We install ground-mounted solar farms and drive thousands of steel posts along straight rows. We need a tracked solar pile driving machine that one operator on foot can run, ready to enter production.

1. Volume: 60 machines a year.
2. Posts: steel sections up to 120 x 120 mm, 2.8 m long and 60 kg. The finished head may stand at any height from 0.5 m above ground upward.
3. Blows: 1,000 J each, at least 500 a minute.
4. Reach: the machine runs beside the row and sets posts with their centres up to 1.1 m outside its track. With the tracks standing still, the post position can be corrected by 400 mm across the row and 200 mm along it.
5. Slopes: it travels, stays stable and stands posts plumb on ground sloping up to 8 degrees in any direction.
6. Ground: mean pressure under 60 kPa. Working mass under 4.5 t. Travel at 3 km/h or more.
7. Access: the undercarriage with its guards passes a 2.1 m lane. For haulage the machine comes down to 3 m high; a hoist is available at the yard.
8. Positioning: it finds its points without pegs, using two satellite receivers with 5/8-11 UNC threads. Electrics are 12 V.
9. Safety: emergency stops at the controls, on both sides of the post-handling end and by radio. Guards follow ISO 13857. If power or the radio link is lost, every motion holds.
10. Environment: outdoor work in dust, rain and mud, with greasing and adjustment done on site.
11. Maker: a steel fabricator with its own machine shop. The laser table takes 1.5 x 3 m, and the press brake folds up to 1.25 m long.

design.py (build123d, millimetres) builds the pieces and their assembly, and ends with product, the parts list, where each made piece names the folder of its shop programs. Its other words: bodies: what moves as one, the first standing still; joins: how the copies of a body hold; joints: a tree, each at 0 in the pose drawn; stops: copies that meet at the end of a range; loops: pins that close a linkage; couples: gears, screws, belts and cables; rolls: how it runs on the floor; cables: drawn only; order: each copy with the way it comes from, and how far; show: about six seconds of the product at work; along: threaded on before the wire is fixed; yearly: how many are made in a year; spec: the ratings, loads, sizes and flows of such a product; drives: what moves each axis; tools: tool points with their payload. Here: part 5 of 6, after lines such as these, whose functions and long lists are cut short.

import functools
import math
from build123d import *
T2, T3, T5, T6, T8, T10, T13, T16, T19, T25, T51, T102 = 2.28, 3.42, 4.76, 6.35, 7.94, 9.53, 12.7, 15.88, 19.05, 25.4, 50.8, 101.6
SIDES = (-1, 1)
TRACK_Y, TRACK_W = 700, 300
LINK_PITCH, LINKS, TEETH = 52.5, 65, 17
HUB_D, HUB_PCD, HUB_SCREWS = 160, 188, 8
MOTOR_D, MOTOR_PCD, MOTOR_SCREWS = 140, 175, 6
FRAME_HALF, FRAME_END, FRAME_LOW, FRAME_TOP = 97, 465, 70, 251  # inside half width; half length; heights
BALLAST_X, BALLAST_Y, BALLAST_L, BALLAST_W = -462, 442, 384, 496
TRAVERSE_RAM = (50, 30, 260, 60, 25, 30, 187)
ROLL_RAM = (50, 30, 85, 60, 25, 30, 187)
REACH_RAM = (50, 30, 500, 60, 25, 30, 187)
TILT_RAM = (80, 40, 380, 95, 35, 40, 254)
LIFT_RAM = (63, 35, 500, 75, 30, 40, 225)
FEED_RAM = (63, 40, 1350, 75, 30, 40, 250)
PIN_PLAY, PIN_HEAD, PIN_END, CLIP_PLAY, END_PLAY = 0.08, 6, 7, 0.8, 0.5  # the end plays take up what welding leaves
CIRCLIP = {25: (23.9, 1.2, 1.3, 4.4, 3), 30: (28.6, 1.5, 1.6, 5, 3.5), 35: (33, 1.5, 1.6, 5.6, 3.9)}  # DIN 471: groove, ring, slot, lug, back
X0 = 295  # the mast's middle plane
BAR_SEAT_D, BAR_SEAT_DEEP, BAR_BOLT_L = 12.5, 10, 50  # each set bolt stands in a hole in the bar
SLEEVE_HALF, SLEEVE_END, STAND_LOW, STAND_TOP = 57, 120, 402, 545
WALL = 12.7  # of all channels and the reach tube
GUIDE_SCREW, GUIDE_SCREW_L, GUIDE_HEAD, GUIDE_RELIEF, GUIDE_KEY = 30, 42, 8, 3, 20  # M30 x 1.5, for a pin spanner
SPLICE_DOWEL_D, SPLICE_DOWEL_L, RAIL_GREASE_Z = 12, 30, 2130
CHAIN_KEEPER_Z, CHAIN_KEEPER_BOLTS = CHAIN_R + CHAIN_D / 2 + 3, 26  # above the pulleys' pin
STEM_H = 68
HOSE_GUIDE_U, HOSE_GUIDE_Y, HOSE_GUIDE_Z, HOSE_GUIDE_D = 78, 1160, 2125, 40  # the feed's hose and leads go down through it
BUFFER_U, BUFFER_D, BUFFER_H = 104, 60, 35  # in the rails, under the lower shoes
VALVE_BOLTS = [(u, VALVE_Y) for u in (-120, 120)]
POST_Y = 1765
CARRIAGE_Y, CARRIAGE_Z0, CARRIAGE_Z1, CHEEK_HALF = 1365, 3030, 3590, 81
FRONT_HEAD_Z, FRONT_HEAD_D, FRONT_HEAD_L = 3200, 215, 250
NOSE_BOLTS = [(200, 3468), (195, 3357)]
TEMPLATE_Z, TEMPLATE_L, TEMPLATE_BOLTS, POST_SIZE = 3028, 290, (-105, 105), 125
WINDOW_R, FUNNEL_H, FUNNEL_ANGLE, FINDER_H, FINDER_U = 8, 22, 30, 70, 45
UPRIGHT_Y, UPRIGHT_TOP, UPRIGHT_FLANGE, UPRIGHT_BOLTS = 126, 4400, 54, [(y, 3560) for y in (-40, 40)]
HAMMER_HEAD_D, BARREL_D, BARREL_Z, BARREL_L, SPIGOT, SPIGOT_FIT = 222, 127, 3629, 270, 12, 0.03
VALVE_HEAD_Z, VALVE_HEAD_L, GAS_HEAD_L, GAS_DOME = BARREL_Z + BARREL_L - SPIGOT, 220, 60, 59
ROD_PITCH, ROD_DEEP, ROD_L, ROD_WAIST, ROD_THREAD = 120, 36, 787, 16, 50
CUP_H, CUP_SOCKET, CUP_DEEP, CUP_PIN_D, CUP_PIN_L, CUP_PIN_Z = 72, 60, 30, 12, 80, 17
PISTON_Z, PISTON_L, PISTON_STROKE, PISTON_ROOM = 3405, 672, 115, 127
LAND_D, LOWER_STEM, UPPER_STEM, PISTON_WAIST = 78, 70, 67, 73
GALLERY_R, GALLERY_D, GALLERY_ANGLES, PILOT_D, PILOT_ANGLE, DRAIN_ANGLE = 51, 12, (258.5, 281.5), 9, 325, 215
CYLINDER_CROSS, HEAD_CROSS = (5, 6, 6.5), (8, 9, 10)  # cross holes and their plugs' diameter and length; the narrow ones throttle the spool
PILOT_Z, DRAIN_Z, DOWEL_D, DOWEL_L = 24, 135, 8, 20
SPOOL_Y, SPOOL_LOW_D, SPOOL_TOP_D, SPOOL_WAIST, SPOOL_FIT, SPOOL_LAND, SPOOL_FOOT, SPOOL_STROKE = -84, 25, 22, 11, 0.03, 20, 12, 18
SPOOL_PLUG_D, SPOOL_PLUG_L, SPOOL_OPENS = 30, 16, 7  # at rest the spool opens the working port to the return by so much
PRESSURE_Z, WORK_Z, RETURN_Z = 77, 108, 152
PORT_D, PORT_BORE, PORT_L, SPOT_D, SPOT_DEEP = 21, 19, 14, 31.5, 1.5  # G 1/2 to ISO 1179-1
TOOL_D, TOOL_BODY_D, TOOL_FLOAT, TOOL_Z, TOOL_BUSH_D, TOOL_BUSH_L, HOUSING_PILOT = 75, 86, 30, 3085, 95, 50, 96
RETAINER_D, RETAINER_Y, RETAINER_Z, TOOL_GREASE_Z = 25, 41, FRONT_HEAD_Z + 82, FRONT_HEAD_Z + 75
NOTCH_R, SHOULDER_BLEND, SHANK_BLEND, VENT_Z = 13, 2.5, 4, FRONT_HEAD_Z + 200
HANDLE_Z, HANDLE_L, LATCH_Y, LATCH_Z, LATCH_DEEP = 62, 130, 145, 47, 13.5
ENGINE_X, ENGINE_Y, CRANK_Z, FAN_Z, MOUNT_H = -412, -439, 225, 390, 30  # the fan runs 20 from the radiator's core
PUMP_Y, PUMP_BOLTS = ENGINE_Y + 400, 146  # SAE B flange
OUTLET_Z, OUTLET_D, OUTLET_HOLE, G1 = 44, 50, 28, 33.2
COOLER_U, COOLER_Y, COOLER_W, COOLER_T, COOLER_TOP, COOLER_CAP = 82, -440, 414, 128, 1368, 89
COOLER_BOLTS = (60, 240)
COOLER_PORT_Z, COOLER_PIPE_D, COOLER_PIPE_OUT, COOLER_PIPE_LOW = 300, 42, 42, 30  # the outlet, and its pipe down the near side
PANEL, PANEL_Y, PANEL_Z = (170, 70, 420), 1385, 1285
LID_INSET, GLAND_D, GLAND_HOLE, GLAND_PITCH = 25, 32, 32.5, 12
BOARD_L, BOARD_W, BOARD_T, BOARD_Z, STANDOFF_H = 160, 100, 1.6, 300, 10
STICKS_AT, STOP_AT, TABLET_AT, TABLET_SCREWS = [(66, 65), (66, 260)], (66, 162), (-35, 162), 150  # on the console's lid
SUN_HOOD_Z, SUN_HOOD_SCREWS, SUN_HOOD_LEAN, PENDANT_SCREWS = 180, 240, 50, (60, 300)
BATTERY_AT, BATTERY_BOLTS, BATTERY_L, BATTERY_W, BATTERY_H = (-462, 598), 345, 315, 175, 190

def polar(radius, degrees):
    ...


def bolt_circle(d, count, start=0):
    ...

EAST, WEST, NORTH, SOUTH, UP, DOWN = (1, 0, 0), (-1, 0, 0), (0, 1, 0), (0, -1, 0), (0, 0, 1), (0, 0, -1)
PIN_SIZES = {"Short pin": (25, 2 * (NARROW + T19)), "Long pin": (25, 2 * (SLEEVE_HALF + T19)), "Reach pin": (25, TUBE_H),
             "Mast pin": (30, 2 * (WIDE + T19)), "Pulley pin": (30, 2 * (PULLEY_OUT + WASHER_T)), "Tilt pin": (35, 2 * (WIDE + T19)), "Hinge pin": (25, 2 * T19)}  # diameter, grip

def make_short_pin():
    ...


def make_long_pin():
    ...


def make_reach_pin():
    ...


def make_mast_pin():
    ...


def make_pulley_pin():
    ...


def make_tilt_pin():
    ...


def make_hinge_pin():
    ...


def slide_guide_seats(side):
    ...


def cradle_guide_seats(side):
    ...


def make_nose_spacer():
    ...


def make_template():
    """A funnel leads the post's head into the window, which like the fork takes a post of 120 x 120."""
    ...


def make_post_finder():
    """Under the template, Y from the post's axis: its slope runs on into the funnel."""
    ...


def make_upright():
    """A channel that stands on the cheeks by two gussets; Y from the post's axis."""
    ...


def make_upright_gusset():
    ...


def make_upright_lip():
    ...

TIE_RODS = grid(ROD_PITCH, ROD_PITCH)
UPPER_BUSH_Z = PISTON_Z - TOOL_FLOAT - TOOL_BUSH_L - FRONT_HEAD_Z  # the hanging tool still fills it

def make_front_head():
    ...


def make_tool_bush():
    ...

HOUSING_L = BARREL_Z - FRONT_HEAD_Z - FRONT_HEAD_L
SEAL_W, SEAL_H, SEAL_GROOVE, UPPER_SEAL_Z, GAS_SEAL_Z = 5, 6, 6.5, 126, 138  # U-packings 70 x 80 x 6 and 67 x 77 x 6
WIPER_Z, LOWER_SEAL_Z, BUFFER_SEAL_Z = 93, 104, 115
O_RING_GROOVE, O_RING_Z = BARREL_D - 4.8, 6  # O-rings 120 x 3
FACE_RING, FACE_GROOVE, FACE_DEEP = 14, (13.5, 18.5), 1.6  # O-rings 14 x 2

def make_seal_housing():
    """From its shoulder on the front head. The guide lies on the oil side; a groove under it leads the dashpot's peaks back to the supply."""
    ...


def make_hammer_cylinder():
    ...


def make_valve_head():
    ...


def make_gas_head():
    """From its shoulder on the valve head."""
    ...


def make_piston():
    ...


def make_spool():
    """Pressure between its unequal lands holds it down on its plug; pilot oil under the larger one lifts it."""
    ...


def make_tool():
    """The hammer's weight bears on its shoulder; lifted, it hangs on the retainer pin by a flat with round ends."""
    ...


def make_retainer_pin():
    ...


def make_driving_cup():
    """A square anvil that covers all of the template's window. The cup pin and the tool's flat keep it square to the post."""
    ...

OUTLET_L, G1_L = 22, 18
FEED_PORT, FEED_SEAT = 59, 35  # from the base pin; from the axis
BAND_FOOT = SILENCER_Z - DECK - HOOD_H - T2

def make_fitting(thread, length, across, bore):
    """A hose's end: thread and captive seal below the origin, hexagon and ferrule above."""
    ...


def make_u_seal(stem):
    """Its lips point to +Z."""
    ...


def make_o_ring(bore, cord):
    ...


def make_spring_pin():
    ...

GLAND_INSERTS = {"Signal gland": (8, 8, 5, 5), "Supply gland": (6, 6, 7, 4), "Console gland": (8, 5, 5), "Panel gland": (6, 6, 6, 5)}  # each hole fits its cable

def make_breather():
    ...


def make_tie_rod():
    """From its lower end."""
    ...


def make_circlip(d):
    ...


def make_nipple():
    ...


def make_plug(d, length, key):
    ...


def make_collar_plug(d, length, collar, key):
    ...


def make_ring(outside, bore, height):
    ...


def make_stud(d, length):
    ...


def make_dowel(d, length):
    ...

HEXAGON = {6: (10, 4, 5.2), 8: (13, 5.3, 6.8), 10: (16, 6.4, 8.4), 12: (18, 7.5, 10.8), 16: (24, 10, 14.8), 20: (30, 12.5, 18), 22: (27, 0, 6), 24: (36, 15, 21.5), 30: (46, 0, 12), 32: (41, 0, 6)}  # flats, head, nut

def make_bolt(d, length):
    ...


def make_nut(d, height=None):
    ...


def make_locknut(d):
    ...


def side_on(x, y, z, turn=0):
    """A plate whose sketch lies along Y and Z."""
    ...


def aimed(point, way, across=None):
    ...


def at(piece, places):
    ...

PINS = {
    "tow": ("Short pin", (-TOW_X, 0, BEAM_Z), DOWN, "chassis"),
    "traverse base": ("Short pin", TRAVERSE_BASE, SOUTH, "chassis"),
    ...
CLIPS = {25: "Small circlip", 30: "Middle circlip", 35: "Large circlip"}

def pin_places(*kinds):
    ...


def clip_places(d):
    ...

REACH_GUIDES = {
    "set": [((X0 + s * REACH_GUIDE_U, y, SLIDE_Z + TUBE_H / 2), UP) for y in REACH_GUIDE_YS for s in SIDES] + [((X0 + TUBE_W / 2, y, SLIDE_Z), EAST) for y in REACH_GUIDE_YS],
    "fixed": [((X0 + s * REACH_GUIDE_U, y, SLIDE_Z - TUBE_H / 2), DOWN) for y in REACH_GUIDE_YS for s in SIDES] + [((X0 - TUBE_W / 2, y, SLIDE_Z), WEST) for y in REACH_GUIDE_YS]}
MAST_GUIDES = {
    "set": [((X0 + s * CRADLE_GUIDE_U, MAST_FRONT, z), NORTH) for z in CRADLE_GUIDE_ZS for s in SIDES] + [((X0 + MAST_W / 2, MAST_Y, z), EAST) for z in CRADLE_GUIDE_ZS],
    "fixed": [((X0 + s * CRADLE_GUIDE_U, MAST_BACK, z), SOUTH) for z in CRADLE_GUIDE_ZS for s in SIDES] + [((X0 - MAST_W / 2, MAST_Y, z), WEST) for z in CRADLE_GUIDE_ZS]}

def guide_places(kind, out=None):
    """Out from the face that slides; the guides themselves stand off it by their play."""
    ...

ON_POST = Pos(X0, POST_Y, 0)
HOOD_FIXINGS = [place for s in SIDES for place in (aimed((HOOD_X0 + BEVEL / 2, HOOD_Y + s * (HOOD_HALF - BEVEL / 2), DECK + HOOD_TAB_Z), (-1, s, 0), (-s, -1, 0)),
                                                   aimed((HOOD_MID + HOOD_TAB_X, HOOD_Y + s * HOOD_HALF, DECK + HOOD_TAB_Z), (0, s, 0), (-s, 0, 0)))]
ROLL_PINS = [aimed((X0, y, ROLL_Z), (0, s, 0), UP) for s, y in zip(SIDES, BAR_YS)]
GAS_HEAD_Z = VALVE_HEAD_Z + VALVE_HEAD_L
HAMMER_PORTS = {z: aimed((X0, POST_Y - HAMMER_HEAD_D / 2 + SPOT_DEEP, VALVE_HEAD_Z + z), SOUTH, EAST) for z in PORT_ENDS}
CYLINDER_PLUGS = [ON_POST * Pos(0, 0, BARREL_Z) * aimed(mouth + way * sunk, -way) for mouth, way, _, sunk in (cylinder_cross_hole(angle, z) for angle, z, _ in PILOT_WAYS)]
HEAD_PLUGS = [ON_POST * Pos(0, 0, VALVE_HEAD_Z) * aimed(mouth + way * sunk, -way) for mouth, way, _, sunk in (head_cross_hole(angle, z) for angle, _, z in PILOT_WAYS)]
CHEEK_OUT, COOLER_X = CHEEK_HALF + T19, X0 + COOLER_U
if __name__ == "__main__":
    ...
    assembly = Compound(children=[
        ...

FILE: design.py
        *at(make_nose_spacer(), [side_on(X0, POST_Y + y, z) for y, z in NOSE_BOLTS]),  # Nose spacer
        *at(make_bolt(20, 230), [aimed((X0 - CHEEK_OUT, POST_Y + y, z), WEST) for y, z in NOSE_BOLTS]),  # Nose bolt
        *at(make_locknut(20), [aimed((X0 + CHEEK_OUT, POST_Y + y, z), EAST) for y, z in NOSE_BOLTS]),  # Nose nut
        Pos(X0, POST_Y, TEMPLATE_Z) * make_template(),  # Template-1
        *at(make_bolt(12, 35), [aimed((X0 + s * CHEEK_OUT, POST_Y + y, TEMPLATE_Z), (s, 0, 0)) for s in SIDES for y in TEMPLATE_BOLTS]),  # Template bolt
        *at(make_post_finder(), [side_on(X0 + s * FINDER_U, POST_Y, TEMPLATE_Z - T25 / 2) for s in SIDES]),  # Post finder
        ON_POST * make_upright(),  # Upright-1
        *at(make_upright_gusset(), [side_on(X0 + s * (CHEEK_OUT + T5 / 2), POST_Y, 0) for s in SIDES]),  # Upright gusset
        Pos(X0, POST_Y + UPRIGHT_Y + T5, UPRIGHT_TOP - 8) * make_upright_lip(),  # Upright lip-1
        *at(make_bolt(12, 20), [aimed((X0 + s * (CHEEK_OUT + T5), POST_Y + y, z), (s, 0, 0)) for s in SIDES for y, z in UPRIGHT_BOLTS]),  # Upright bolt
        # Hammer
        ON_POST * Pos(0, 0, FRONT_HEAD_Z) * make_front_head(),  # Front head-1
        *at(make_tool_bush(), [ON_POST * Pos(0, 0, FRONT_HEAD_Z + z + TOOL_BUSH_L / 2) for z in (0, UPPER_BUSH_Z)]),  # Tool bush
        ON_POST * Pos(0, 0, BARREL_Z - HOUSING_L) * make_seal_housing(),  # Seal housing-1
        ON_POST * Pos(0, 0, BARREL_Z) * make_hammer_cylinder(),  # Hammer cylinder-1
        ON_POST * Pos(0, 0, VALVE_HEAD_Z) * make_valve_head(),  # Valve head-1
        ON_POST * Pos(0, 0, GAS_HEAD_Z) * make_gas_head(),  # Gas head-1
        ON_POST * Pos(0, 0, PISTON_Z) * make_piston(),  # Piston-1
        ON_POST * Pos(0, SPOOL_Y, VALVE_HEAD_Z + SPOOL_PLUG_L) * make_spool(),  # Spool-1
        ON_POST * Location((0, SPOOL_Y, VALVE_HEAD_Z), (180, 0, 0)) * make_collar_plug(SPOOL_PLUG_D, SPOOL_PLUG_L, 36, 17),  # Spool plug-1
        ON_POST * Pos(0, 0, TOOL_Z) * make_tool(),  # Tool-1
        ON_POST * Pos(0, 0, TOOL_Z + CUP_DEEP - CUP_H) * make_driving_cup(),  # Driving cup-1
        side_on(X0 + CUP_PIN_L / 2, POST_Y, TOOL_Z + CUP_PIN_Z) * make_spring_pin(),  # Cup pin-1
        side_on(X0, POST_Y + RETAINER_Y, RETAINER_Z) * make_retainer_pin(),  # Retainer pin-1
        *at(make_plug(SPOOL_PLUG_D, 12, 17), [aimed((X0 + s * (CHEEK_HALF + 12.1), POST_Y + RETAINER_Y, RETAINER_Z), (s, 0, 0)) for s in SIDES]),  # Retainer plug
        aimed((X0, POST_Y - FRONT_HEAD_D / 2, TOOL_GREASE_Z), SOUTH) * make_nipple(),  # Tool nipple-1
        aimed((X0, POST_Y - FRONT_HEAD_D / 2, VENT_Z), SOUTH) * make_breather(),  # Breather-1
        ON_POST * Pos(0, 0, BARREL_Z - HOUSING_L + LOWER_SEAL_Z) * make_u_seal(LOWER_STEM),  # Lower seal-1
        ON_POST * Pos(0, 0, BARREL_Z - HOUSING_L + BUFFER_SEAL_Z) * make_u_seal(LOWER_STEM),  # Buffer seal-1
        ON_POST * Location((0, 0, BARREL_Z - HOUSING_L + WIPER_Z + SEAL_GROOVE), (180, 0, 0)) * make_u_seal(LOWER_STEM),  # Dust seal-1
        ON_POST * Location((0, 0, VALVE_HEAD_Z + UPPER_SEAL_Z + SEAL_GROOVE), (180, 0, 0)) * make_u_seal(UPPER_STEM),  # Upper seal-1
        ON_POST * Pos(0, 0, VALVE_HEAD_Z + GAS_SEAL_Z) * make_u_seal(UPPER_STEM),  # Gas seal-1
        *at(make_o_ring(O_RING_GROOVE, 3), [ON_POST * Pos(0, 0, z) for z in (BARREL_Z + O_RING_Z, BARREL_Z + BARREL_L - O_RING_Z, GAS_HEAD_Z - O_RING_Z)]),  # O-ring
        *at(make_o_ring(FACE_RING, 2), [ON_POST * Pos(*polar(GALLERY_R, angle), BARREL_Z + BARREL_L - FACE_DEEP + 1) for angle in (*GALLERY_ANGLES, PILOT_ANGLE, DRAIN_ANGLE)]),  # Gallery ring
        ON_POST * Pos(0, GALLERY_R, BARREL_Z + BARREL_L - DOWEL_L / 2) * make_dowel(DOWEL_D, DOWEL_L),  # Cylinder dowel-1
        *at(make_tie_rod(), [ON_POST * Pos(x, y, FRONT_HEAD_Z + FRONT_HEAD_L - ROD_DEEP) for x, y in TIE_RODS]),  # Tie rod
        *at(make_ring(37, 21, 3), [ON_POST * Pos(x, y, GAS_HEAD_Z + GAS_HEAD_L) for x, y in TIE_RODS]),  # Tie washer
        *at(make_nut(20, 20.3), [ON_POST * Pos(x, y, GAS_HEAD_Z + GAS_HEAD_L + 3) for x, y in TIE_RODS]),  # Tie nut
        *at(make_stud(*CYLINDER_CROSS[1:]), CYLINDER_PLUGS),  # Cylinder plug
        *at(make_stud(*HEAD_CROSS[1:]), HEAD_PLUGS),  # Head plug
        ON_POST * Pos(0, 0, GAS_HEAD_Z + GAS_HEAD_L + GAS_DOME) * make_plug(12, 14, 6),  # Charging valve-1
        *at(make_fitting(PORT_D, PORT_L, 27, 13), [HAMMER_PORTS[z] for z in (PRESSURE_Z, RETURN_Z)]),  # Hammer fitting
        HAMMER_PORTS[WORK_Z] * make_collar_plug(PORT_D, PORT_L, 26, 10),  # Port plug-1
        # Pins
        *at(make_short_pin(), pin_places("Short pin")),  # Short pin
        *at(make_long_pin(), pin_places("Long pin")),  # Long pin
        *at(make_reach_pin(), pin_places("Reach pin")),  # Reach pin
        *at(make_mast_pin(), pin_places("Mast pin")),  # Mast pin
        *at(make_pulley_pin(), pin_places("Pulley pin")),  # Pulley pin
        *at(make_tilt_pin(), pin_places("Tilt pin")),  # Tilt pin
        *at(make_hinge_pin(), pin_places("Hinge pin")),  # Hinge pin
        *at(make_circlip(25), clip_places(25)),  # Small circlip
        *at(make_circlip(30), clip_places(30)),  # Middle circlip
        *at(make_circlip(35), clip_places(35)),  # Large circlip
        *at(make_nipple(), [place * Location((0, 0, -PIN_HEAD), (180, 0, 0)) for place in pin_places(*PIN_SIZES)] + [place * Pos(0, 0, SLEEVE_HALF + T19 + 18) for place in ROLL_PINS]),  # Grease nipple
    ])


# ---------------------------------------------------------------- the product

WHITE, GREEN, BLACK, ORANGE, GREY = "#e8e6df paint", "#2f9e44 paint", "#26272a paint", "#e8601c paint", "#8f948f paint"
S355, S235, DC01, C45, CRMO, CASE_STEEL, BRONZE = "structural steel S355", "mild steel S235", "steel DC01", "steel C45", "alloy steel 42CrMo4", "case-hardening steel 16MnCr5", "phosphor bronze"


def made(material, finish, names):
    return {name: {"folder": name.lower().replace(" ", "_"), "material": material, "finish": finish} for name in names.split(", ")}


def bought(name, material, finish, grams, *threads, **more):
    return {"bought": name, "material": material, "finish": finish, "grams": grams, **({"threads": list(threads)} if threads else {}), **more}


def standard(sizes):
    return {name: {"bought": size} for size, names in sizes.items() for name in names.split(", ")}


PITCHES = {3: 0.5, 5: 0.8, 6: 1, 8: 1.25, 10: 1.5, 12: 1.75, 15.9: 2.309, 16: 2, 20: 2.5, 22: 1.5, 24: 3, 30: 1.5, 32: 1.5, PORT_D: 1.814, G1: 2.309}


def thread(male, d, start, way, length, pitch=None):
    return {"male": male, "d": d, "pitch": pitch or PITCHES[d], "from": list(start), "to": [a + b * length for a, b in zip(start, way)]}


tapped, stud = functools.partial(thread, False), functools.partial(thread, True)
PANEL_THREAD = stud(22, (0, 0, 0), DOWN, 13)
DRIVE_UNIT = "track drive: axial piston motor 18 / 9 cm3 that shifts by itself, planetary reducer 45:1, spring brake and brake valve, 2,000 N m at 180 bar"
ROLLER_UNIT, IDLER_UNIT = "track roller 110 mm, sealed and oil-filled, on its axle", "front idler 280 mm, sealed and oil-filled, in its sliding fork"
TENSIONER_UNIT = "track tensioner: grease cylinder with preloaded recoil spring, 20 kN"

ENGINE_UNIT = "diesel engine 35 kW at 2,600 rpm, 4 cylinders, with electronic governor on CAN, fan and its guard, air cleaner, exhaust bellows, starter 12 V 2 kW and alternator 60 A"
RADIATOR_UNIT = "engine radiator 400 x 640 with fan shroud, long filler neck and pressure cap, 30 kW"
BEACON_UNIT, RECEIVER_UNIT = "LED beacon 12 V 10 W on a pole", "GNSS RTK receiver with radio, CAN, 12 V 4 W"
STATION_UNIT = "push-button station, 4 buttons on CAN and a hard-wired emergency stop with 2 NC, 12 V, IP65"
STOP_UNIT = "emergency stop station 68 x 68, 40 mm head, twist release, 2 NC, two glands, IP65"
HINGE_UNIT, CATCH_UNIT = "steel door hinge 60 mm, one leaf to weld on", "quarter-turn lever latch 22 mm with friction spring, square 8"


def cylinder(name, ram, finish, barrel_grams, rod_grams, acting="double", valve="load-holding valve", ports=(), threads=()):
    unit = f"hydraulic cylinder {ram[0]}/{ram[1]} x {ram[2]}, {acting}-acting, eye ends for {ram[4]} mm pins, with {valve}, 180 bar"
    return {f"{name} barrel": bought(unit, "steel", finish, barrel_grams, *ports), f"{name} rod": bought(unit, "steel, hard chromed", "chrome", rod_grams, *threads)}


PIECES = {
    **made(S355, WHITE, "Near deck, Far deck, Bar support, Ballast tab, Hood tab, Cabinet guard, Small lug, Cross beam, Chassis leg, Rear stand, Front stand, Bush plate, Traverse tie, "
           "Left slide channel, Right slide channel, Rear yoke, Front yoke, Roll boss, Tail plate, Reach tube, Head plate, Tilt boss, Tilt anchor, Reach boss, Left cradle channel, Right cradle channel, "
           "Cradle cheek, Low cradle plate, Middle cradle plate, Top cradle plate, Cradle lug, Cradle shelf, Valve shelf, Roll spacer"),
    **made(S355, BLACK, "Track inner plate, Track outer plate, Track top plate, Tensioner bulkhead, Mast foot, Lower rail, Lower tie, Large lug, Mast anchor plate, Upper rail, Upper tie, Mast head, Splice plate, Hose arm, Anchor tie, Hinge lug, Chain keeper, Foot rib, Hose guide"),
    **made(S355, GREEN, "Carriage plate, Cheek, Tongue, Carriage anchor plate, Nose spacer, Template, Post finder"),
    **made(S355, "zinc steel", "Keeper, Roll shim"),
    **made(S235, WHITE, "Mudguard lip, Side ballast, Deck ballast, Door frame, Oil tank floor, Oil tank front, Oil tank back, Oil tank lid, Fuel tank floor, Fuel tank front, Fuel tank back, Fuel tank lid, Tank boss, Tank baffle, Tank cover, Suction pad, Panel pad"),
    **made(S235, GREEN, "Upright, Upright gusset, Upright lip, Counterweight, Cooler base, Cooler side, Cooler cap"),
    **made(S235, BLACK, "Battery tray, Battery bar, Hose saddle, Saddle disc"),
    **made(S235, ORANGE, "Console front, Console back, Console end, Console guard, Console hub, Console lid, Sun hood, Antenna bar, Antenna arm"),
    **made(S355, GREY, "Guard rail, Guard arm, Guard foot"),
    **made(S235, GREY, "Track hatch, Cabinet shell, Cabinet floor, Cabinet top, Cabinet lid, Panel shell, Panel end, Panel lid"),
    **made(DC01, WHITE, "Near hood side, Far hood side, Hood roof, Hood door, Engine guard"),
    **made(DC01, "zinc steel", "Shoe shim"),
    **made(DC01, GREEN, "Hood post, Hood rail"),
    **made("stainless steel 304", "stainless steel", "Exhaust pipe"),
    **made("wear steel 450 HB", BLACK, "Sprocket"),
    **made(C45, BLACK, "Pulley"),
    **made("hardened shaft steel", "chrome", "Traverse bar"),
    **made(CRMO, "zinc steel", "Short pin, Long pin, Reach pin, Mast pin, Pulley pin, Tilt pin, Hinge pin, Roll pin, Tilt shaft"),
    **made(CRMO, BLACK, "Front head, Valve head, Gas head"),
    **made(CASE_STEEL, BLACK, "Seal housing, Hammer cylinder"),
    **made(CRMO, "blackened steel", "Tool, Retainer pin, Driving cup"),
    **made(CASE_STEEL, "steel", "Piston, Spool, Tool bush"),
    **made(BRONZE, "bronze", "Traverse bush, Floating bush, Pivot bush, Fixed guide, Set guide, Shoe"),
    **made("FR4", "green plastic", "Control board"),
    **standard({
        "ISO4017 M8x12": "Hood bolt", "ISO4017 M8x16": "Hatch bolt, Flange bolt, Cooler bolt, Cover bolt", "ISO4017 M8x20": "Chain keeper bolt", "ISO4017 M8x40": "Panel bolt", "ROD M8x230": "Battery rod", "ISO4032 M8": "Battery nut",
        "ISO4017 M10x20": "Engine bolt, Radiator bolt, Cooler foot bolt", "ISO4017 M10x25": "Cabinet bolt, Keeper bolt", "ISO4017 M10x30": "Bank bolt", "ISO4017 M10x40": "Shoe bolt",
        "ISO4017 M12x20": "Arm bolt, Upright bolt", "ISO4017 M12x25": "Guard bolt, Tank bolt, Foot bolt", "ISO4017 M12x30": "Valve bolt, Splice bolt", "ISO4017 M12x35": "Template bolt",
        f"ISO4017 M12x{BAR_BOLT_L}": "Bar set bolt", "ISO4017 M12x100": "Console bolt", "ISO4017 M16x45": "Roller bolt, Tab bolt", "ISO4017 M16x120": "Ballast bolt", "ISO4017 M16x130": "Shaft bolt",
        "ISO4017 M20x90": "Weight bolt", "ISO4017 M20x230": "Nose bolt", "ISO7089 M20": "Weight washer",
        "ISO4762 M3x6": "Board screw", "ISO4762 M3x10": "Unit screw", "ISO4762 M5x10": "Tablet screw", "ISO4762 M5x12": "Station screw, Lid screw", "ISO4762 M5x16": "Stop box screw", "ISO4762 M6x10": "Door screw, Guard screw, Catch screw", "ISO4762 M6x12": "Handle screw, Sun hood screw",
        "ISO4762 M12x30": "Suction screw", "ISO4762 M12x35": "Pump screw", "ISO4762 M12x40": "Motor screw", "ISO4762 M12x45": "Sprocket screw",
        "ISO4032 M10": "Band nut", "ISO4032 M12": "Anchor nut, Bar locknut", "ISO4032 M24": "Tensioner nut", "CLINCH M6": "Sun hood nut, Guard nut",
        "ISO7040 M12": "Console nut, Stem nut", "ISO7040 M16": "Shaft nut", "ISO7040 M20": "Nose nut", "ISO7040 M24": "Clamp nut",
        f"ISO2338 {DOWEL_D}x{DOWEL_L}": "Cylinder dowel", "ORING 120x3": "O-ring", f"ORING {FACE_RING}x2": "Gallery ring"}),
    "Clamp bolt": bought("hexagon bolt with plain shank ISO 4014 M24x230, class 10.9", "steel", "zinc steel", 930, stud(24, (0, 0, -157), DOWN, 73)),
    "Tie rod": bought(f"waisted stud bolt DIN 2510 M20x{ROD_L}, 42CrMo4 quenched and tempered, rolled threads", "alloy steel", "blackened steel", 1350, stud(20, (0, 0, ROD_THREAD), DOWN, ROD_THREAD), stud(20, (0, 0, ROD_L - ROD_THREAD), UP, ROD_THREAD)),
    "Tie nut": bought("high nut ISO 4033 M20, class 12", "steel", "blackened steel", 72, tapped(20, (0, 0, 0), UP, 20.3)),
    "Tie washer": bought("hardened washer 21 x 37 x 3, 300 HV", "steel", "blackened steel", 17),
    "Guide locknut": bought("thin nut DIN 936 M30x1.5", "steel", "zinc steel", 105, tapped(GUIDE_SCREW, (0, 0, 0), UP, HEXAGON[GUIDE_SCREW][2])),
    "Splice dowel": bought(f"pull dowel ISO 8735 {SPLICE_DOWEL_D} m6 x {SPLICE_DOWEL_L}, hardened", "steel", "steel", 24),
    "Track": bought(f"rubber track {TRACK_W} x {LINK_PITCH} x {LINKS}, with steel links and cords", "rubber", "black rubber", 105000),
    "Travel motor": bought(DRIVE_UNIT, "cast iron", BLACK, 21000, *[tapped(12, (*p, -FRAME_HALF), UP, 22) for p in bolt_circle(MOTOR_PCD, MOTOR_SCREWS)]),
    "Travel hub": bought(DRIVE_UNIT, "cast iron", BLACK, 18000, *[tapped(12, (*p, -T25 / 2), DOWN, 20) for p in bolt_circle(HUB_PCD, HUB_SCREWS)]),
    "Roller axle": bought(ROLLER_UNIT, "steel", BLACK, 1900, *[tapped(16, (0, 0, s * FRAME_HALF), (0, 0, -s), 32) for s in SIDES]),
    "Roller shell": bought(ROLLER_UNIT, "steel", BLACK, 6200),
    "Idler fork": bought(IDLER_UNIT, "steel", BLACK, 9000),
    "Idler wheel": bought(IDLER_UNIT, "cast steel", BLACK, 14000),
    "Tensioner": bought(TENSIONER_UNIT, "steel", BLACK, 6000, stud(24, (0, 0, -10), DOWN, 38)),
    "Recoil spring": bought(TENSIONER_UNIT, "spring steel", BLACK, 3000),
    "Engine": bought(ENGINE_UNIT, "cast iron", "#4a4f52 paint", 225000, *[tapped(12, (s * PUMP_BOLTS / 2, PUMP_Y - ENGINE_Y, CRANK_Z), SOUTH, 25) for s in SIDES]),
    "Engine fan": bought(ENGINE_UNIT, "PA6", "black plastic", 900),
    "Fan guard": bought(ENGINE_UNIT, "steel", BLACK, 1200),
    "Air cleaner": bought(ENGINE_UNIT, "PA6", "black plastic", 2500),
    "Engine mount": bought("rubber buffer 50 x 30, stud and thread M10", "rubber NR", "black rubber", 170, stud(10, (0, 0, 0), DOWN, 18), tapped(10, (0, 0, MOUNT_H), DOWN, 9)),
    "Pump": bought("tandem gear pump 33 + 22 cm3, SAE B, common inlet SAE 2 inch with elbow, 210 bar", "cast iron", BLACK, 16000),
    "Radiator": bought(RADIATOR_UNIT, "aluminium", BLACK, 11000),
    "Radiator cap": bought(RADIATOR_UNIT, "steel", "zinc steel", 90),
    "Silencer": bought("exhaust silencer 140 x 350, inlet 41.5 with band clamp", "steel", BLACK, 4500),
    "Silencer band": bought("silencer clip 140 mm with foot and stud M10", "steel", WHITE, 420, stud(10, (0, 0, -BAND_FOOT), DOWN, 16)),
    "Door handle": bought(f"bow handle {HANDLE_L} mm, M6", "PA6", "black plastic", 45, *[tapped(6, (s * HANDLE_L / 2, 0, 0), UP, 14) for s in SIDES]),
    "Door catch": bought(CATCH_UNIT, "zinc", "black paint", 85, tapped(6, (0, 0, -LATCH_DEEP), UP, 14)),
    "Catch body": bought(CATCH_UNIT, "zinc", "black paint", 30, stud(22, (0, 0, 0), DOWN, 10)),
    "Catch nut": bought("latch nut M22x1.5", "steel", "zinc steel", 12, tapped(22, (0, 0, 0), UP, 6)),
    "Catch cam": bought("cranked latch cam, 39 mm, square 8", "steel", "zinc steel", 24),
    "Door hinge": bought(HINGE_UNIT, "steel", WHITE, 65),
    "Hinge leaf": bought(HINGE_UNIT, "steel", WHITE, 38),
    "Return filter": bought("tank-top return filter 160 l/min, 10 um, with gasket", "aluminium", BLACK, 1800),
    "Oil filler": bought("filler breather with long neck, dipstick, strainer and gasket", "steel", BLACK, 600),
    "Fuel filler": bought("fuel filler with vented cap, float gauge, strainer and gasket", "steel", BLACK, 350),
    "Tank fitting": bought("hose fitting G1 with captive seal, ISO 1179-2", "zinc steel", "zinc steel", 240, stud(G1, (0, 0, 0), DOWN, G1_L)),
    "Suction valve": bought("suction shut-off valve, SAE 2 inch flange with O-ring, tail for 51 mm hose", "aluminium", "aluminium", 600),
    "Feed valve": bought("normally closed solenoid seat valve 12 V 1 A in a banjo block, hollow bolt M16x1.5, 80 l/min, sealed plug with cord grip", "steel", "zinc steel", 850, stud(16, (FEED_PORT, -FEED_SEAT, 0), NORTH, 12, 1.5)),
    "Drain plug": bought("magnetic screw plug G1 with captive seal, hexagon socket 17", "steel", "zinc steel", 140, stud(G1, (0, 0, 0), DOWN, G1_L)),
    "Breather": bought("sintered breather filter M12", "brass", "bronze", 22, stud(12, (0, 0, 0), DOWN, 10)),
    "Hammer fitting": bought("hose fitting G1/2 with captive seal, ISO 1179-2", "zinc steel", "zinc steel", 110, stud(PORT_D, (0, 0, 0), DOWN, PORT_L)),
    "Port plug": bought("screw plug G1/2 with captive seal, hexagon socket 10, 400 bar", "steel", "zinc steel", 48, stud(PORT_D, (0, 0, 0), DOWN, PORT_L)),
    "Spool plug": bought("screw plug M30x1.5 with captive seal, hexagon socket 17, 400 bar", "steel", "zinc steel", 96, stud(SPOOL_PLUG_D, (0, 0, 0), DOWN, SPOOL_PLUG_L)),
    "Retainer plug": bought("taper screw plug DIN906 M30x1.5, steel, hexagon socket 17", "steel", GREEN, 48, stud(SPOOL_PLUG_D, (0, 0, 0), DOWN, 12)),
    "Cup pin": bought(f"slotted spring pin ISO 8752 {CUP_PIN_D} x {CUP_PIN_L}, heavy duty, 104.1 kN", "spring steel", "blackened spring steel", 44),
    "Main fuse": bought("battery terminal clamp with fuse 30 A, 12 V", "brass", "red plastic", 120),
    "Battery": bought("lead-acid starter battery 12 V 80 Ah", "PP", "black plastic", 19500),
    "Valve bank": bought("proportional valve bank, 5 sections, CAN, 12 V 3 A, inlet with relief 180 bar and unloading valve", "cast iron", BLACK, 21000),
    "Mast valve": bought("proportional valve block, 4 sections, CAN, 12 V 3 A, inlet with relief 180 bar and unloading valve, separate tank port for the feed, hammer solenoid 12 V 2 A and accumulator", "steel", "#3a3c40 paint", 26000, *[tapped(12, (u, 0, 0), UP, 24) for u, _ in VALVE_BOLTS]),
    "Oil cooler": bought("oil cooler 12 kW with fan 12 V 100 W and fan guard, 6 mm slots at least 10 mm from the blades", "aluminium", BLACK, 11000, tapped(G1, (0, -COOLER_W / 2, COOLER_PORT_Z), NORTH, G1_L + 4),
                         *[tapped(8, (0, s * COOLER_W / 2, z), (0, -s, 0), 15) for s in SIDES for z in COOLER_BOLTS]),
    "Cooler pipe": bought("hydraulic pipe 42 x 3 with banjo G1, test point and hose elbow", "zinc steel", "zinc steel", 1600, stud(G1, (0, 0, 0), NORTH, G1_L)),
    "Beacon pole": bought(BEACON_UNIT, "PA6", "black plastic", 380, stud(22, (0, 0, 0), DOWN, 14)),
    "Beacon lens": bought(BEACON_UNIT, "PC", "#e8541a plastic", 220),
    "Receiver": bought(RECEIVER_UNIT, "aluminium", "#4c5054 paint", 900, tapped(15.9, (0, 0, 0), UP, 16)),
    "Receiver dome": bought(RECEIVER_UNIT, "ASA", "white plastic", 200),
    "Receiver stem": bought("antenna adapter 5/8-11 UNC to M12", "stainless steel", BLACK, 480, stud(12, (0, 0, 0), DOWN, 62), stud(15.9, (0, 0, STEM_H), UP, 14)),
    "Safety relay": bought("safety relay 12 V, two channels, force-guided contacts 25 A DC with suppressors", "PA6", "yellow plastic", 260),
    "Relay fuse": bought("fuse holder with blade fuse 15 A, 12 V", "PA6", "black plastic", 45),
    "Aerial": bought("stub aerial 868 MHz, sealed stud M16, with coaxial lead", "ASA", "white plastic", 90, stud(16, (0, 0, 0), DOWN, 12)),
    "Radio modem": bought("radio remote control, PL d: receiver with two force-guided stop contacts, aerial socket, CAN, 12 V 2 W, and hand transmitter with emergency stop", "ABS", "grey plastic", 180),
    "Inclinometer": bought("two-axis inclinometer, CAN, 12 V 1 W", "aluminium", "black paint", 210),
    "Tablet": bought("machine-control display 8 inch, CAN, 12 V 10 W", "PC", "black plastic", 900, *[tapped(5, (0, s * TABLET_SCREWS / 2, 0), UP, 10) for s in SIDES]),
    "Button station": bought(STATION_UNIT, "PC", "#8f948f plastic", 650, *[tapped(5, (PANEL[0] / 2, 38, z), EAST, 12) for z in PENDANT_SCREWS]),
    "Station stop": bought(STATION_UNIT, "PA6", "red plastic", 40),
    "Stop box": bought(STOP_UNIT, "PC", "yellow plastic", 160),
    "Stop head": bought(STOP_UNIT, "PA6", "red plastic", 40),
    "Key switch": bought("ignition key switch 22 mm, 12 V 30 A", "PA6", "black plastic", 70, PANEL_THREAD),
    "Signal lamp": bought("LED signal lamp 22 mm, 12 V 0.3 W", "PC", "red plastic", 20, PANEL_THREAD),
    "Joystick": bought("two-axis Hall joystick 22 mm, CAN, 12 V", "PA6", "black plastic", 110, PANEL_THREAD),
    "Stop button": bought("emergency stop button 22 mm, 40 mm head, twist release, 2 NC", "PA6", "red plastic", 56, PANEL_THREAD),
    "Switch nut": bought("fixing ring M22x1.5", "PA6", "grey plastic", 4, tapped(22, (0, 0, 0), UP, 6)),
    "Board standoff": bought("brass board spacer M3 x 10, stud and thread", "brass", "brass", 2.2, stud(3, (0, 0, 0), DOWN, 6), tapped(3, (0, 0, STANDOFF_H), DOWN, 7)),
    **{name: bought(f"cable gland M32x1.5, IP68, insert for cables of {', '.join(map(str, cables))} mm", "PA6", "black plastic", 32, stud(GLAND_D, (0, 0, 0), UP, 12)) for name, cables in GLAND_INSERTS.items()},
    "Gland nut": bought("gland locknut M32x1.5", "PA6", "black plastic", 6, tapped(GLAND_D, (0, 0, 0), UP, HEXAGON[GLAND_D][2])),
    "Deck grommet": bought("rubber edge ring for a 90 mm hole, 19 mm plate", "rubber EPDM", "black rubber", 40, flexible=True),
    "Guide grommet": bought(f"rubber grommet for a {HOSE_GUIDE_D} mm hole, 6 mm plate", "rubber EPDM", "black rubber", 8, flexible=True),
    "Edge trim": bought("rubber edge trim for 2 to 3 mm sheet, 1.4 m", "rubber EPDM", "black rubber", 64, flexible=True),
    "Foot buffer": bought(f"rubber stop buffer {BUFFER_D} x {BUFFER_H}, 70 Shore A, stud M10", "rubber NR", "black rubber", 190, stud(10, (0, 0, 0), DOWN, 18)),
    "Tube plug": bought("ribbed insert for tube 44.5 x 3.2", "LDPE", "black plastic", 8),
    "Chain anchor": bought("leaf chain anchor LH1044, M12", "steel", "zinc steel", 130, stud(12, (0, 0, -32), UP, 60)),
    "Pulley bush": bought("wrapped composite bush 30 x 34 x 30", "mild steel strip with sintered bronze and PTFE lining", "tin-plated steel", 45),
    "Pulley washer": bought("support washer DIN 988 SS 30 x 42 x 2.5, hardened", "spring steel", "blackened steel", 13),
    "Lower seal": bought("hammer piston seal, U-packing 70 x 80 x 6, 300 bar", "TPU", "blue rubber", 7, flexible=True),
    "Buffer seal": bought("hammer piston seal, buffer ring 70 x 80 x 6, 400 bar", "TPU", "blue rubber", 7, flexible=True),
    "Dust seal": bought("hammer piston seal, dust wiper 70 x 80 x 6", "TPU", "blue rubber", 7, flexible=True),
    **dict.fromkeys(("Upper seal", "Gas seal"), bought("hammer piston seal, U-packing 67 x 77 x 6, 300 bar", "TPU", "blue rubber", 7, flexible=True)),
    **{name: bought(f"ball expander plug {d} x {length}, 350 bar", "steel", "zinc steel", grams) for name, (_, d, length), grams in (("Cylinder plug", CYLINDER_CROSS, 1.3), ("Head plug", HEAD_CROSS, 4.5))},
    "Charging valve": bought("nitrogen charging valve M12, self-sealing thread, 100 bar", "steel", "zinc steel", 12, stud(12, (0, 0, 0), DOWN, 14)),
    **dict.fromkeys(("Grease nipple", "Bush nipple", "Tool nipple", "Rail nipple", "Guide nipple"), bought("cone-head grease nipple M8x1", "zinc steel", "zinc steel", 4.4, stud(8, (0, 0, 0), DOWN, 5.5, 1))),
    **{CLIPS[d]: bought(f"shaft circlip DIN 471 {d} x {t}, groove {groove} x {slot}", "spring steel", "blackened spring steel", d / 10, flexible=True) for d, (groove, t, slot, _, _) in CIRCLIP.items()},
    **cylinder("Traverse", TRAVERSE_RAM, BLACK, 4200, 3000), **cylinder("Roll", ROLL_RAM, WHITE, 3000, 2000), **cylinder("Reach", REACH_RAM, BLACK, 5900, 4400),
    **cylinder("Tilt", TILT_RAM, WHITE, 12500, 7500), **cylinder("Lift", LIFT_RAM, WHITE, 8800, 6400),
    **cylinder("Feed", FEED_RAM, BLACK, 18000, 16500, "single", "stroke sensor on CAN", [tapped(16, (FEED_PORT, -FEED_SEAT, 0), NORTH, 14, 1.5)],
               [tapped(8, (FEED_RAM[2] + FEED_RAM[6] + CHAIN_KEEPER_Z, 0, s * CHAIN_KEEPER_BOLTS / 2), WEST, 18) for s in SIDES]),
}
PIECES["Front head"]["threads"] = [tapped(20, (x, y, FRONT_HEAD_L), DOWN, ROD_DEEP + 4) for x, y in TIE_RODS]
PIECES["Deck ballast"]["threads"] = [tapped(8, (BATTERY_AT[0] + s * BATTERY_BOLTS / 2 - BALLAST_X, BATTERY_AT[1] - BALLAST_Y, T102 / 2), DOWN, 23) for s in SIDES]
PIECES["Set guide"]["threads"] = [stud(GUIDE_SCREW, (0, 0, GUIDE_SCREW_L), DOWN, GUIDE_SCREW_L - GUIDE_HEAD - GUIDE_RELIEF)]
PIECES["Left slide channel"]["threads"], PIECES["Right slide channel"]["threads"] = ([tapped(GUIDE_SCREW, *seat, WALL) for seat in slide_guide_seats(s)["set"]] for s in SIDES)
PIECES["Left cradle channel"]["threads"], PIECES["Right cradle channel"]["threads"] = ([tapped(GUIDE_SCREW, *seat, WALL) for seat in cradle_guide_seats(s)["set"]] for s in SIDES)


def n(name, first=1, last=None):
    """Copies 1 to first, or first to last."""
    return [f"{name}-{k}" for k in (range(first, last + 1) if last else range(1, first + 1))]


def one(names):
    return [name if name[-1].isdigit() else f"{name}-1" for name in names.split(", ")]


def put(copies, way=UP, travel=300):
    return [{"put": one(copies) if isinstance(copies, str) else copies, "from": way, "travel": travel}]


def lead(copies, *path):
    """Brought in by straight moves (way, length), listed from its place outward."""
    return [{"put": one(copies) if isinstance(copies, str) else copies, "path": [[c * length for c in way] for way, length in path]}]


def both(copies, way, travel=300):
    """The first half comes from the opposite side."""
    half = len(copies) // 2
    return put(copies[:half], [-c for c in way], travel) + put(copies[half:], way, travel)


def alternately(copies, way, travel=300):
    return both(copies[::2] + copies[1::2], way, travel)


def group(name, steps, way=UP, travel=600):
    return [{"group": name, "steps": steps}, {"put": [f"@{name}"], "from": way, "travel": travel}]


def start(copies):
    return [{"put": one(copies)}]


def members(steps):
    return [copy for step in steps for copy in (members(step["steps"]) if "group" in step else step["put"]) if copy[0] != "@"]


def joined(how, ones, others):
    """Each of ones to its share of the others."""
    ones, others = (one(c) if isinstance(c, str) else c for c in (ones, others))
    count = max(len(ones), len(others))
    return [[ones[k * len(ones) // count], others[k * len(others) // count], how] for k in range(count)]


weld = functools.partial(joined, "weld")  # MAG fillets


def weld_all(ones, others):
    return [join for other in (one(others) if isinstance(others, str) else others) for join in weld(ones, [other])]


def pin_set(name):
    """A pin, its circlip and its nipple."""
    kind, names = PINS[name][0], list(PINS)
    before = [PINS[other][0] for other in names[:names.index(name) + 1]]
    d = PIN_SIZES[kind][0]
    return [f"{kind}-{before.count(kind)}", f"{CLIPS[d]}-{sum(PIN_SIZES[k][0] == d for k in before)}", f"Grease nipple-{len(before)}"]


def pinned(name, *onward, room=130):
    """Onward: the way out, where the pin can only be drawn back by room."""
    pin, clip, nipple = pin_set(name)
    way, back = PINS[name][2], [-c for c in PINS[name][2]]
    return lead([pin], (back, room), *onward) + lead([clip], (way, 15), *onward[-1:]) + lead([nipple], (back, 20), *onward[-1:])


def pins_on(body):
    return [copy for name in PINS if PINS[name][3] == body for copy in pin_set(name)]


def plugged(name, places):
    return [step for k, place in enumerate(places, 1) for step in put([f"{name}-{k}"], [round(c, 4) for c in Plane(place).z_dir], 30)]


def seat_guides(first, along, travel):
    """The twelve of a slide, put into their holes from inside; the fixed ones get their nipples at once."""
    seats = REACH_GUIDES if first == 1 else MAST_GUIDES
    return ([step for kind, lift in (("fixed", 16), ("set", 34)) for k, (_, way) in enumerate(seats[kind], first)
             for step in lead([f"{kind.capitalize()} guide-{k}"], ([-c for c in way], lift), (along, travel))]
            + [step for k, (_, way) in enumerate(seats["fixed"], first) for step in put([f"Guide nipple-{k}"], way, 300)])


def lock_guides(first):
    """Once the slide is in and set: a locknut and a nipple on each set guide."""
    seats, count = REACH_GUIDES if first == 1 else MAST_GUIDES, len(guide_places("fixed"))
    return [step for k, (_, way) in enumerate(seats["set"], first) for step in put([f"Guide locknut-{k}"], way, 40) + put([f"Guide nipple-{count + k}"], way, 20)]


CHASSIS = (start("Near deck") + put("Far deck", NORTH) + put(n("Cross beam", 4), DOWN) + put(n("Chassis leg", 8), DOWN) + both(n("Track inner plate", 2), NORTH) + both(n("Tensioner bulkhead", 2), NORTH)
           + both(n("Track outer plate", 2), NORTH) + both(n("Track top plate", 2), NORTH) + both(n("Mudguard lip", 4)[::2], NORTH) + both(n("Mudguard lip", 4)[1::2], NORTH)
           + put(n("Bar support", 4) + n("Ballast tab", 2) + n("Hood tab", 4) + n("Small lug", 3, 4) + one("Cabinet guard")) + put(n("Small lug", 2), WEST) + put("Deck grommet", UP, 60))
GUARDS = [step for k, s in enumerate(SIDES) for step in group(f"guard {k + 1}", start(f"Guard rail-{k + 1}") + put(n("Guard arm", 2 * k + 1, 2 * k + 2), (0, -s, 0)) + put(n("Guard foot", 2 * k + 1, 2 * k + 2), (0, -s, 0)), (0, s, 0))]
TRACKS = (put("Tensioner, Recoil spring", EAST, 800) + put("Tensioner-2, Recoil spring-2", EAST, 800) + lead(n("Tensioner nut", 2), (WEST, 60), (DOWN, 200))
          + [step for k, s in enumerate(SIDES, 1) for step in put(f"Idler fork-{k}, Idler wheel-{k}", EAST, 400) + put(f"Travel motor-{k}, Travel hub-{k}", (0, s, 0), 450)]
          + lead(n("Motor screw", 6), (NORTH, 200), (WEST, 400)) + lead(n("Motor screw", 7, 12), (SOUTH, 200), (WEST, 400)) + both(n("Sprocket", 2), NORTH)
          + [step for k in range(1, 9) for step in put(f"Roller axle-{k}, Roller shell-{k}", DOWN, 150)] + both(n("Roller bolt", 16), NORTH, 60)
          + [{"put": n("Track", 2), "in_place": "threaded"}] + both(n("Sprocket screw", 16), NORTH, 150) + both(n("Track hatch", 2), NORTH) + both(n("Hatch bolt", 4), NORTH, 60) + GUARDS + both(n("Guard bolt", 8), NORTH, 150))
TRAVERSE_FRAME = (start("Traverse tie, Traverse tie-2") + put("Rear stand-2", SOUTH) + put("Front stand", NORTH) + put(n("Bush plate", 2), SOUTH) + put(n("Bush plate", 3, 4), NORTH) + put("Rear stand", SOUTH)
                  + put("Front stand-2", NORTH) + put(n("Small lug", 5, 6), NORTH) + both(n("Roll spacer", 4), EAST, 120) + alternately(n("Floating bush", 2) + n("Traverse bush", 2), EAST, 60) + put(n("Bush nipple", 4), UP, 30))
SLIDE_FRAME = (start("Roll boss, Roll boss-2") + put("Rear yoke", SOUTH, 100) + put("Rear yoke-2", NORTH, 100) + put("Front yoke", SOUTH, 100) + put("Front yoke-2", NORTH, 100) + put("Left slide channel, Right slide channel")
               + put("Tail plate", SOUTH) + lead(n("Small lug", 7, 8), (NORTH, 1700)) + alternately(n("Pivot bush", 4), NORTH, 60) + seat_guides(1, NORTH, 800))
REACH_TUBE = start("Reach tube") + both(n("Head plate", 2), EAST) + both(n("Tilt boss", 2), EAST, 200) + both(n("Reach boss", 2), UP, 100) + put(n("Tilt anchor", 2))
CRADLE = (start("Left cradle channel, Right cradle channel") + put("Low cradle plate, Middle cradle plate, Top cradle plate", SOUTH) + put(n("Cradle lug", 2), SOUTH) + put("Cradle shelf, Valve shelf", SOUTH)
          + both(n("Cradle cheek", 2), EAST) + both(n("Pivot bush", 5, 6), WEST, 60) + put(n("Bush nipple", 5, 6), SOUTH, 30) + seat_guides(7, UP, 1100))
LOWER_MAST = start("Lower rail, Lower rail-2") + put(n("Lower tie", 4) + n("Anchor tie", 2) + n("Hinge lug", 2), SOUTH) + put(n("Large lug", 2) + one("Mast anchor plate"), NORTH)
LOWER_MAST += put(n("Large lug", 3, 4) + one("Hose guide"), SOUTH)
LOWER_MAST += [step for copy in one("Hose arm, Saddle disc, Hose saddle, Saddle disc-2") for step in put([copy], EAST)] + put("Guide grommet", UP, 30)
FOOT = group("foot", start("Mast foot") + both(n("Foot rib", 2), EAST) + put(n("Foot buffer", 2), UP, 200))[:1] + lead(["@foot"], (DOWN, 150), (NORTH, 400)) + both(n("Foot bolt", 12), EAST, 60)
UPPER_MAST = start("Upper rail, Upper rail-2") + put(n("Upper tie", 2), SOUTH) + put("Mast head") + both(n("Splice plate", 2), EAST, 100)
CARRIAGE = (start("Carriage plate") + both(n("Cheek", 2), EAST) + put(n("Tongue", 2) + one("Carriage anchor plate"), SOUTH) + both(n("Shoe shim", 4), EAST, 100) + both(n("Shoe", 4), EAST, 100)
            + both(n("Shoe bolt", 8), WEST, 60))
HAMMER_CASE = (start("Front head") + both(n("Tool bush", 2), UP, 200) + put("Tool nipple, Breather", SOUTH, 30) + group("tool", start("Driving cup") + put("Tool") + put("Cup pin", EAST, 100), DOWN) + put("Retainer pin", EAST)
               + group("seal housing", start("Seal housing") + put("Dust seal") + put("Lower seal") + put("Buffer seal"), UP) + put("Piston", UP, 600)
               + group("cylinder", start("Hammer cylinder") + plugged("Cylinder plug", CYLINDER_PLUGS) + both(n("O-ring", 2), UP, 40) + put(n("Gallery ring", 4) + one("Cylinder dowel"), UP, 40))
               + group("valve head", start("Valve head") + plugged("Head plug", HEAD_PLUGS) + put("Upper seal") + put("Gas seal") + put("Spool", DOWN, 150) + put("Spool plug", DOWN, 40)
                       + put(n("Hammer fitting", 2) + one("Port plug"), SOUTH, 60))
               + group("gas head", start("Gas head") + put("O-ring-3", DOWN, 40) + put("Charging valve", UP, 40)) + put(n("Tie rod", 4), UP, 800) + put(n("Tie washer", 4), UP, 80) + put(n("Tie nut", 4), UP, 80))
# The clamp bolts pass through the front head and draw the cheeks 0.2 onto its flats; the cheeks' spring is not drawn
HAMMER = (group("upright", start("Upright") + put(n("Upright gusset", 2), SOUTH) + put("Upright lip", NORTH), UP, 400) + both(n("Upright bolt", 4), EAST, 60) + group("hammer", HAMMER_CASE, UP, 1500)
          + put(n("Nose spacer", 2), NORTH) + put(n("Clamp bolt", 4) + n("Nose bolt", 2), WEST) + put(n("Nose nut", 2), EAST, 60) + put(n("Clamp nut", 4), EAST, 60) + both(n("Retainer plug", 2), EAST, 40)
          + group("template", start("Template") + put(n("Post finder", 2), DOWN), DOWN) + both(n("Template bolt", 4), EAST, 60))
ANTENNAS = (group("antenna bar", start("Antenna bar") + both(n("Antenna arm", 2), EAST, 600) + both(n("Tube plug", 2), EAST, 30), SOUTH) + both(n("Arm bolt", 4), EAST, 60) + put(n("Receiver stem", 2)) + put(n("Stem nut", 2), DOWN, 60)
            + put("Receiver, Receiver dome", UP, 400) + put("Receiver-2, Receiver dome-2", UP, 400))
COOLER = group("cooler", start("Cooler base") + put(n("Cooler side", 2)) + put("Cooler cap") + put("Beacon pole, Beacon lens") + lead("Switch nut-4", (DOWN, 120), (WEST, 200)) + put("Oil cooler", WEST) + both(n("Cooler bolt", 4), NORTH, 60)) + put(n("Cooler foot bolt", 4), UP, 30) + put("Cooler pipe", SOUTH, 100)
CONSOLE_STEPS = (group("console", start("Console front") + put(n("Sun hood nut", 2), NORTH, 30) + put("Console back", NORTH) + both(n("Console end", 2), EAST) + put("Console guard", WEST) + put("Console hub", EAST) + put("Console gland", DOWN, 30) + put("Gland nut-4", UP, 30), WEST) + put("Console bolt", UP, 150) + put("Console nut", DOWN, 60)
                 + group("console lid", start("Console lid") + put(n("Joystick", 2) + one("Stop button, Tablet")) + put(n("Switch nut", 5, 7) + n("Tablet screw", 2), DOWN, 80))
                 + put(n("Lid screw", 5, 8), UP, 60) + put("Sun hood", SOUTH, 400) + put(n("Sun hood screw", 2), SOUTH, 30))
PANEL_STEPS = (put("Panel pad", WEST) + group("panel", start("Panel shell") + both(n("Panel end", 2), UP) + put("Panel gland", SOUTH, 30) + lead("Gland nut-5", (NORTH, 30), (WEST, 100)) + put("Button station, Station stop", NORTH) + lead(n("Station screw", 2), (SOUTH, 30), (WEST, 100)), WEST)
               + put(n("Panel bolt", 2) + one("Inclinometer"), WEST, 150) + put(n("Unit screw", 7, 8), WEST, 100) + put("Panel lid", WEST) + put(n("Lid screw", 9, 12), WEST, 60)
               + put("Stop box, Stop head", EAST, 100) + put(n("Stop box screw", 2), EAST, 80))
DOOR = (start("Hood door") + put("Door hinge, Hinge leaf", WEST, 60) + put("Door hinge-2, Hinge leaf-2", WEST, 60) + put("Door handle", WEST, 100) + put(n("Handle screw", 2), EAST, 40)
        + put("Door catch, Catch body", WEST, 60) + put("Catch nut", EAST, 40) + put("Catch cam", EAST, 40) + put("Catch screw", EAST, 40))
POWER = (put(n("Engine mount", 4), UP, 900) + put("Engine, Engine fan, Fan guard, Air cleaner", UP, 900) + lead(n("Engine bolt", 2), (UP, 30), (WEST, 200)) + lead(n("Engine bolt", 3, 4), (UP, 30), (EAST, 200))
         + lead("Radiator, Radiator cap", (SOUTH, 16), (UP, 55), (SOUTH, 300)) + lead(n("Radiator bolt", 2), (UP, 25), (WEST, 200)) + lead(n("Radiator bolt", 3, 4), (UP, 25), (EAST, 62), (UP, 800)) + put("Pump", NORTH, 100) + put(n("Pump screw", 2), NORTH, 250)
         + group("hood", start("Hood roof") + put("Near hood side", SOUTH) + put("Far hood side", NORTH) + put(n("Hood post", 2), WEST) + put("Hood rail", UP) + put("Door frame", WEST) + put("Edge trim", NORTH, 40)
                 + put(n("Guard nut", 6), WEST, 20) + put("Engine guard", EAST) + put(n("Guard screw", 6), EAST, 30)
                 + put(n("Silencer band", 2)) + put(n("Band nut", 2), DOWN, 60), UP, 900) + plugged("Hood bolt", HOOD_FIXINGS) + put("Exhaust pipe") + put("Silencer", SOUTH, 500)
         + group("door", DOOR)[:1] + lead(["@door"], (UP, 15), (WEST, 300)) + put(n("Door screw", 4), WEST, 40))
TANK_STEPS = {
    "oil tank": start("Oil tank floor") + put("Oil tank front") + put("Oil tank back") + put("Tank baffle", UP, 500) + put("Oil tank lid") + put("Tank boss-5", DOWN, 60) + put(n("Tank boss", 2) + one("Suction pad"), WEST, 60)
    + put(n("Tank fitting", 2) + one("Suction valve"), WEST, 60) + put(n("Suction screw", 4), WEST, 120) + put("Drain plug", DOWN, 40),
    "fuel tank": start("Fuel tank floor") + put("Fuel tank front") + put("Fuel tank back") + put("Fuel tank lid") + put("Tank boss-6", DOWN, 60) + put(n("Tank boss", 3, 4), WEST, 60)
    + put(n("Tank fitting", 3, 4), WEST, 60) + put("Drain plug-2", DOWN, 40)}
TANKS = ([step for name, steps in TANK_STEPS.items() for step in group(name, steps)[:1] + lead([f"@{name}"], (UP, 30), (EAST, 450))]
         + put(n("Tank bolt", 8), UP, 40) + put(n("Tank cover", 2)) + put("Return filter, Oil filler, Fuel filler", UP, 700) + put(n("Flange bolt", 6) + n("Cover bolt", 12), UP, 40))
BALLAST = (put("Side ballast", SOUTH) + put(n("Tab bolt", 2), NORTH, 60) + put("Counterweight", SOUTH) + put(n("Weight washer", 4), SOUTH, 40) + put(n("Weight bolt", 4), SOUTH, 120))
ELECTRICS = (put("Deck ballast", UP, 900) + put(n("Ballast bolt", 2)) + put("Battery tray, Valve bank", UP, 900) + put(n("Battery rod", 2)) + put(n("Battery nut", 2)) + put("Battery") + put("Battery bar, Main fuse") + put(n("Battery nut", 3, 4)) + put(n("Bank bolt", 2), UP, 40)
             + group("cabinet", start("Cabinet shell") + put("Cabinet floor", DOWN) + put("Cabinet top") + put(n("Signal gland", 2) + one("Supply gland"), EAST, 30) + put(n("Gland nut", 3), WEST, 30) + put("Aerial", UP, 30)) + put(n("Cabinet bolt", 2), UP, 40)
             + put(n("Board standoff", 6) + one("Safety relay, Radio modem, Relay fuse"), WEST) + put("Control board", WEST) + put(n("Board screw", 6) + n("Unit screw", 6), WEST)
             + group("cabinet lid", start("Cabinet lid") + put(n("Signal lamp", 2) + one("Key switch"), WEST, 100) + put(n("Switch nut", 3), EAST, 80), WEST, 300)[:1]
             + lead(["@cabinet lid"], (WEST, 400)) + put(n("Lid screw", 4), WEST, 40))

ORDER = (CHASSIS + TRACKS + pinned("tow") + BALLAST + POWER + group("traverse", TRAVERSE_FRAME) + put(n("Traverse bar", 2), EAST, 700) + put(n("Bar locknut", 4), UP, 40) + put(n("Bar set bolt", 4), UP, 60)
         + lead("Traverse barrel, Traverse rod", (EAST, 80), (NORTH, 250)) + pinned("traverse base") + pinned("traverse eye")
         + group("slide frame", SLIDE_FRAME) + put(n("Roll shim", 2), WEST, 350) + lead("Roll pin", (SOUTH, 160), (WEST, 300)) + lead("Roll pin-2", (NORTH, 160), (WEST, 300)) + both(n("Grease nipple", len(PINS) + 1, len(PINS) + 2), NORTH, 30) + put(n("Keeper", 2), EAST, 200) + both(n("Keeper bolt", 4), NORTH, 60)
         + put("Roll barrel, Roll rod", WEST, 120) + put("Roll barrel-2, Roll rod-2", EAST, 120)
         + [step for name in ("left roll base", "right roll base", "left roll eye", "right roll eye") for step in pinned(name, room=180)]
         + put("Reach barrel, Reach rod", NORTH, 1600) + pinned("reach base") + group("reach tube", REACH_TUBE, NORTH, 1200) + lock_guides(1) + pinned("reach eye")
         + put("Tilt barrel, Tilt rod") + pinned("tilt base") + group("cradle", CRADLE, NORTH) + put("Tilt shaft", WEST, 720) + put(n("Shaft bolt", 2), UP, 150) + put(n("Shaft nut", 2), DOWN, 60)
         + pinned("tilt eye", (SOUTH, 200), room=105) + put("Lift barrel, Lift rod", UP, 700) + pinned("lift base", (SOUTH, 200), room=105)
         + group("lower mast", LOWER_MAST, UP, 2100) + FOOT + lock_guides(7) + both(n("Rail nipple", 2), EAST, 30) + pinned("lift eye") + put("Feed barrel, Feed rod", UP, 1800) + pinned("feed base", (DOWN, 70), (EAST, 88), (NORTH, 300), room=88)
         + lead("Feed valve", (EAST, 16), (UP, 130), (SOUTH, 220), (EAST, 400))
         + put(n("Anchor nut", 5, 6), UP, 40) + put(n("Chain anchor", 2), UP, 100) + lead(n("Anchor nut", 2), (DOWN, 90), (SOUTH, 300))
         + group("upper mast", UPPER_MAST + group("carriage", CARRIAGE + put(n("Anchor nut", 7, 8), UP, 40) + put(n("Chain anchor", 3, 4), UP, 100) + put(n("Anchor nut", 3, 4), DOWN, 40), DOWN, 1300), UP, 1400)
         + pinned("left hinge") + pinned("right hinge") + both(n("Splice dowel", 2), EAST, 60) + both(n("Splice bolt", 8), EAST, 60)
         + [step for k in (1, 2) for step in group(f"pulley {k}", start(f"Pulley-{k}") + put(f"Pulley bush-{k}", EAST, 60))] + both(n("Pulley washer", 2), EAST, 40) + pinned("crosshead", room=160)
         + put("Chain keeper") + put(n("Chain keeper bolt", 2), UP, 40) + HAMMER + ANTENNAS
         + put("Mast valve", SOUTH, 200) + put(n("Valve bolt", 2), DOWN, 60) + PANEL_STEPS + CONSOLE_STEPS + COOLER + TANKS + ELECTRICS)

# Screws in tapped holes go in with medium threadlocker, which no join names
JOINS = (
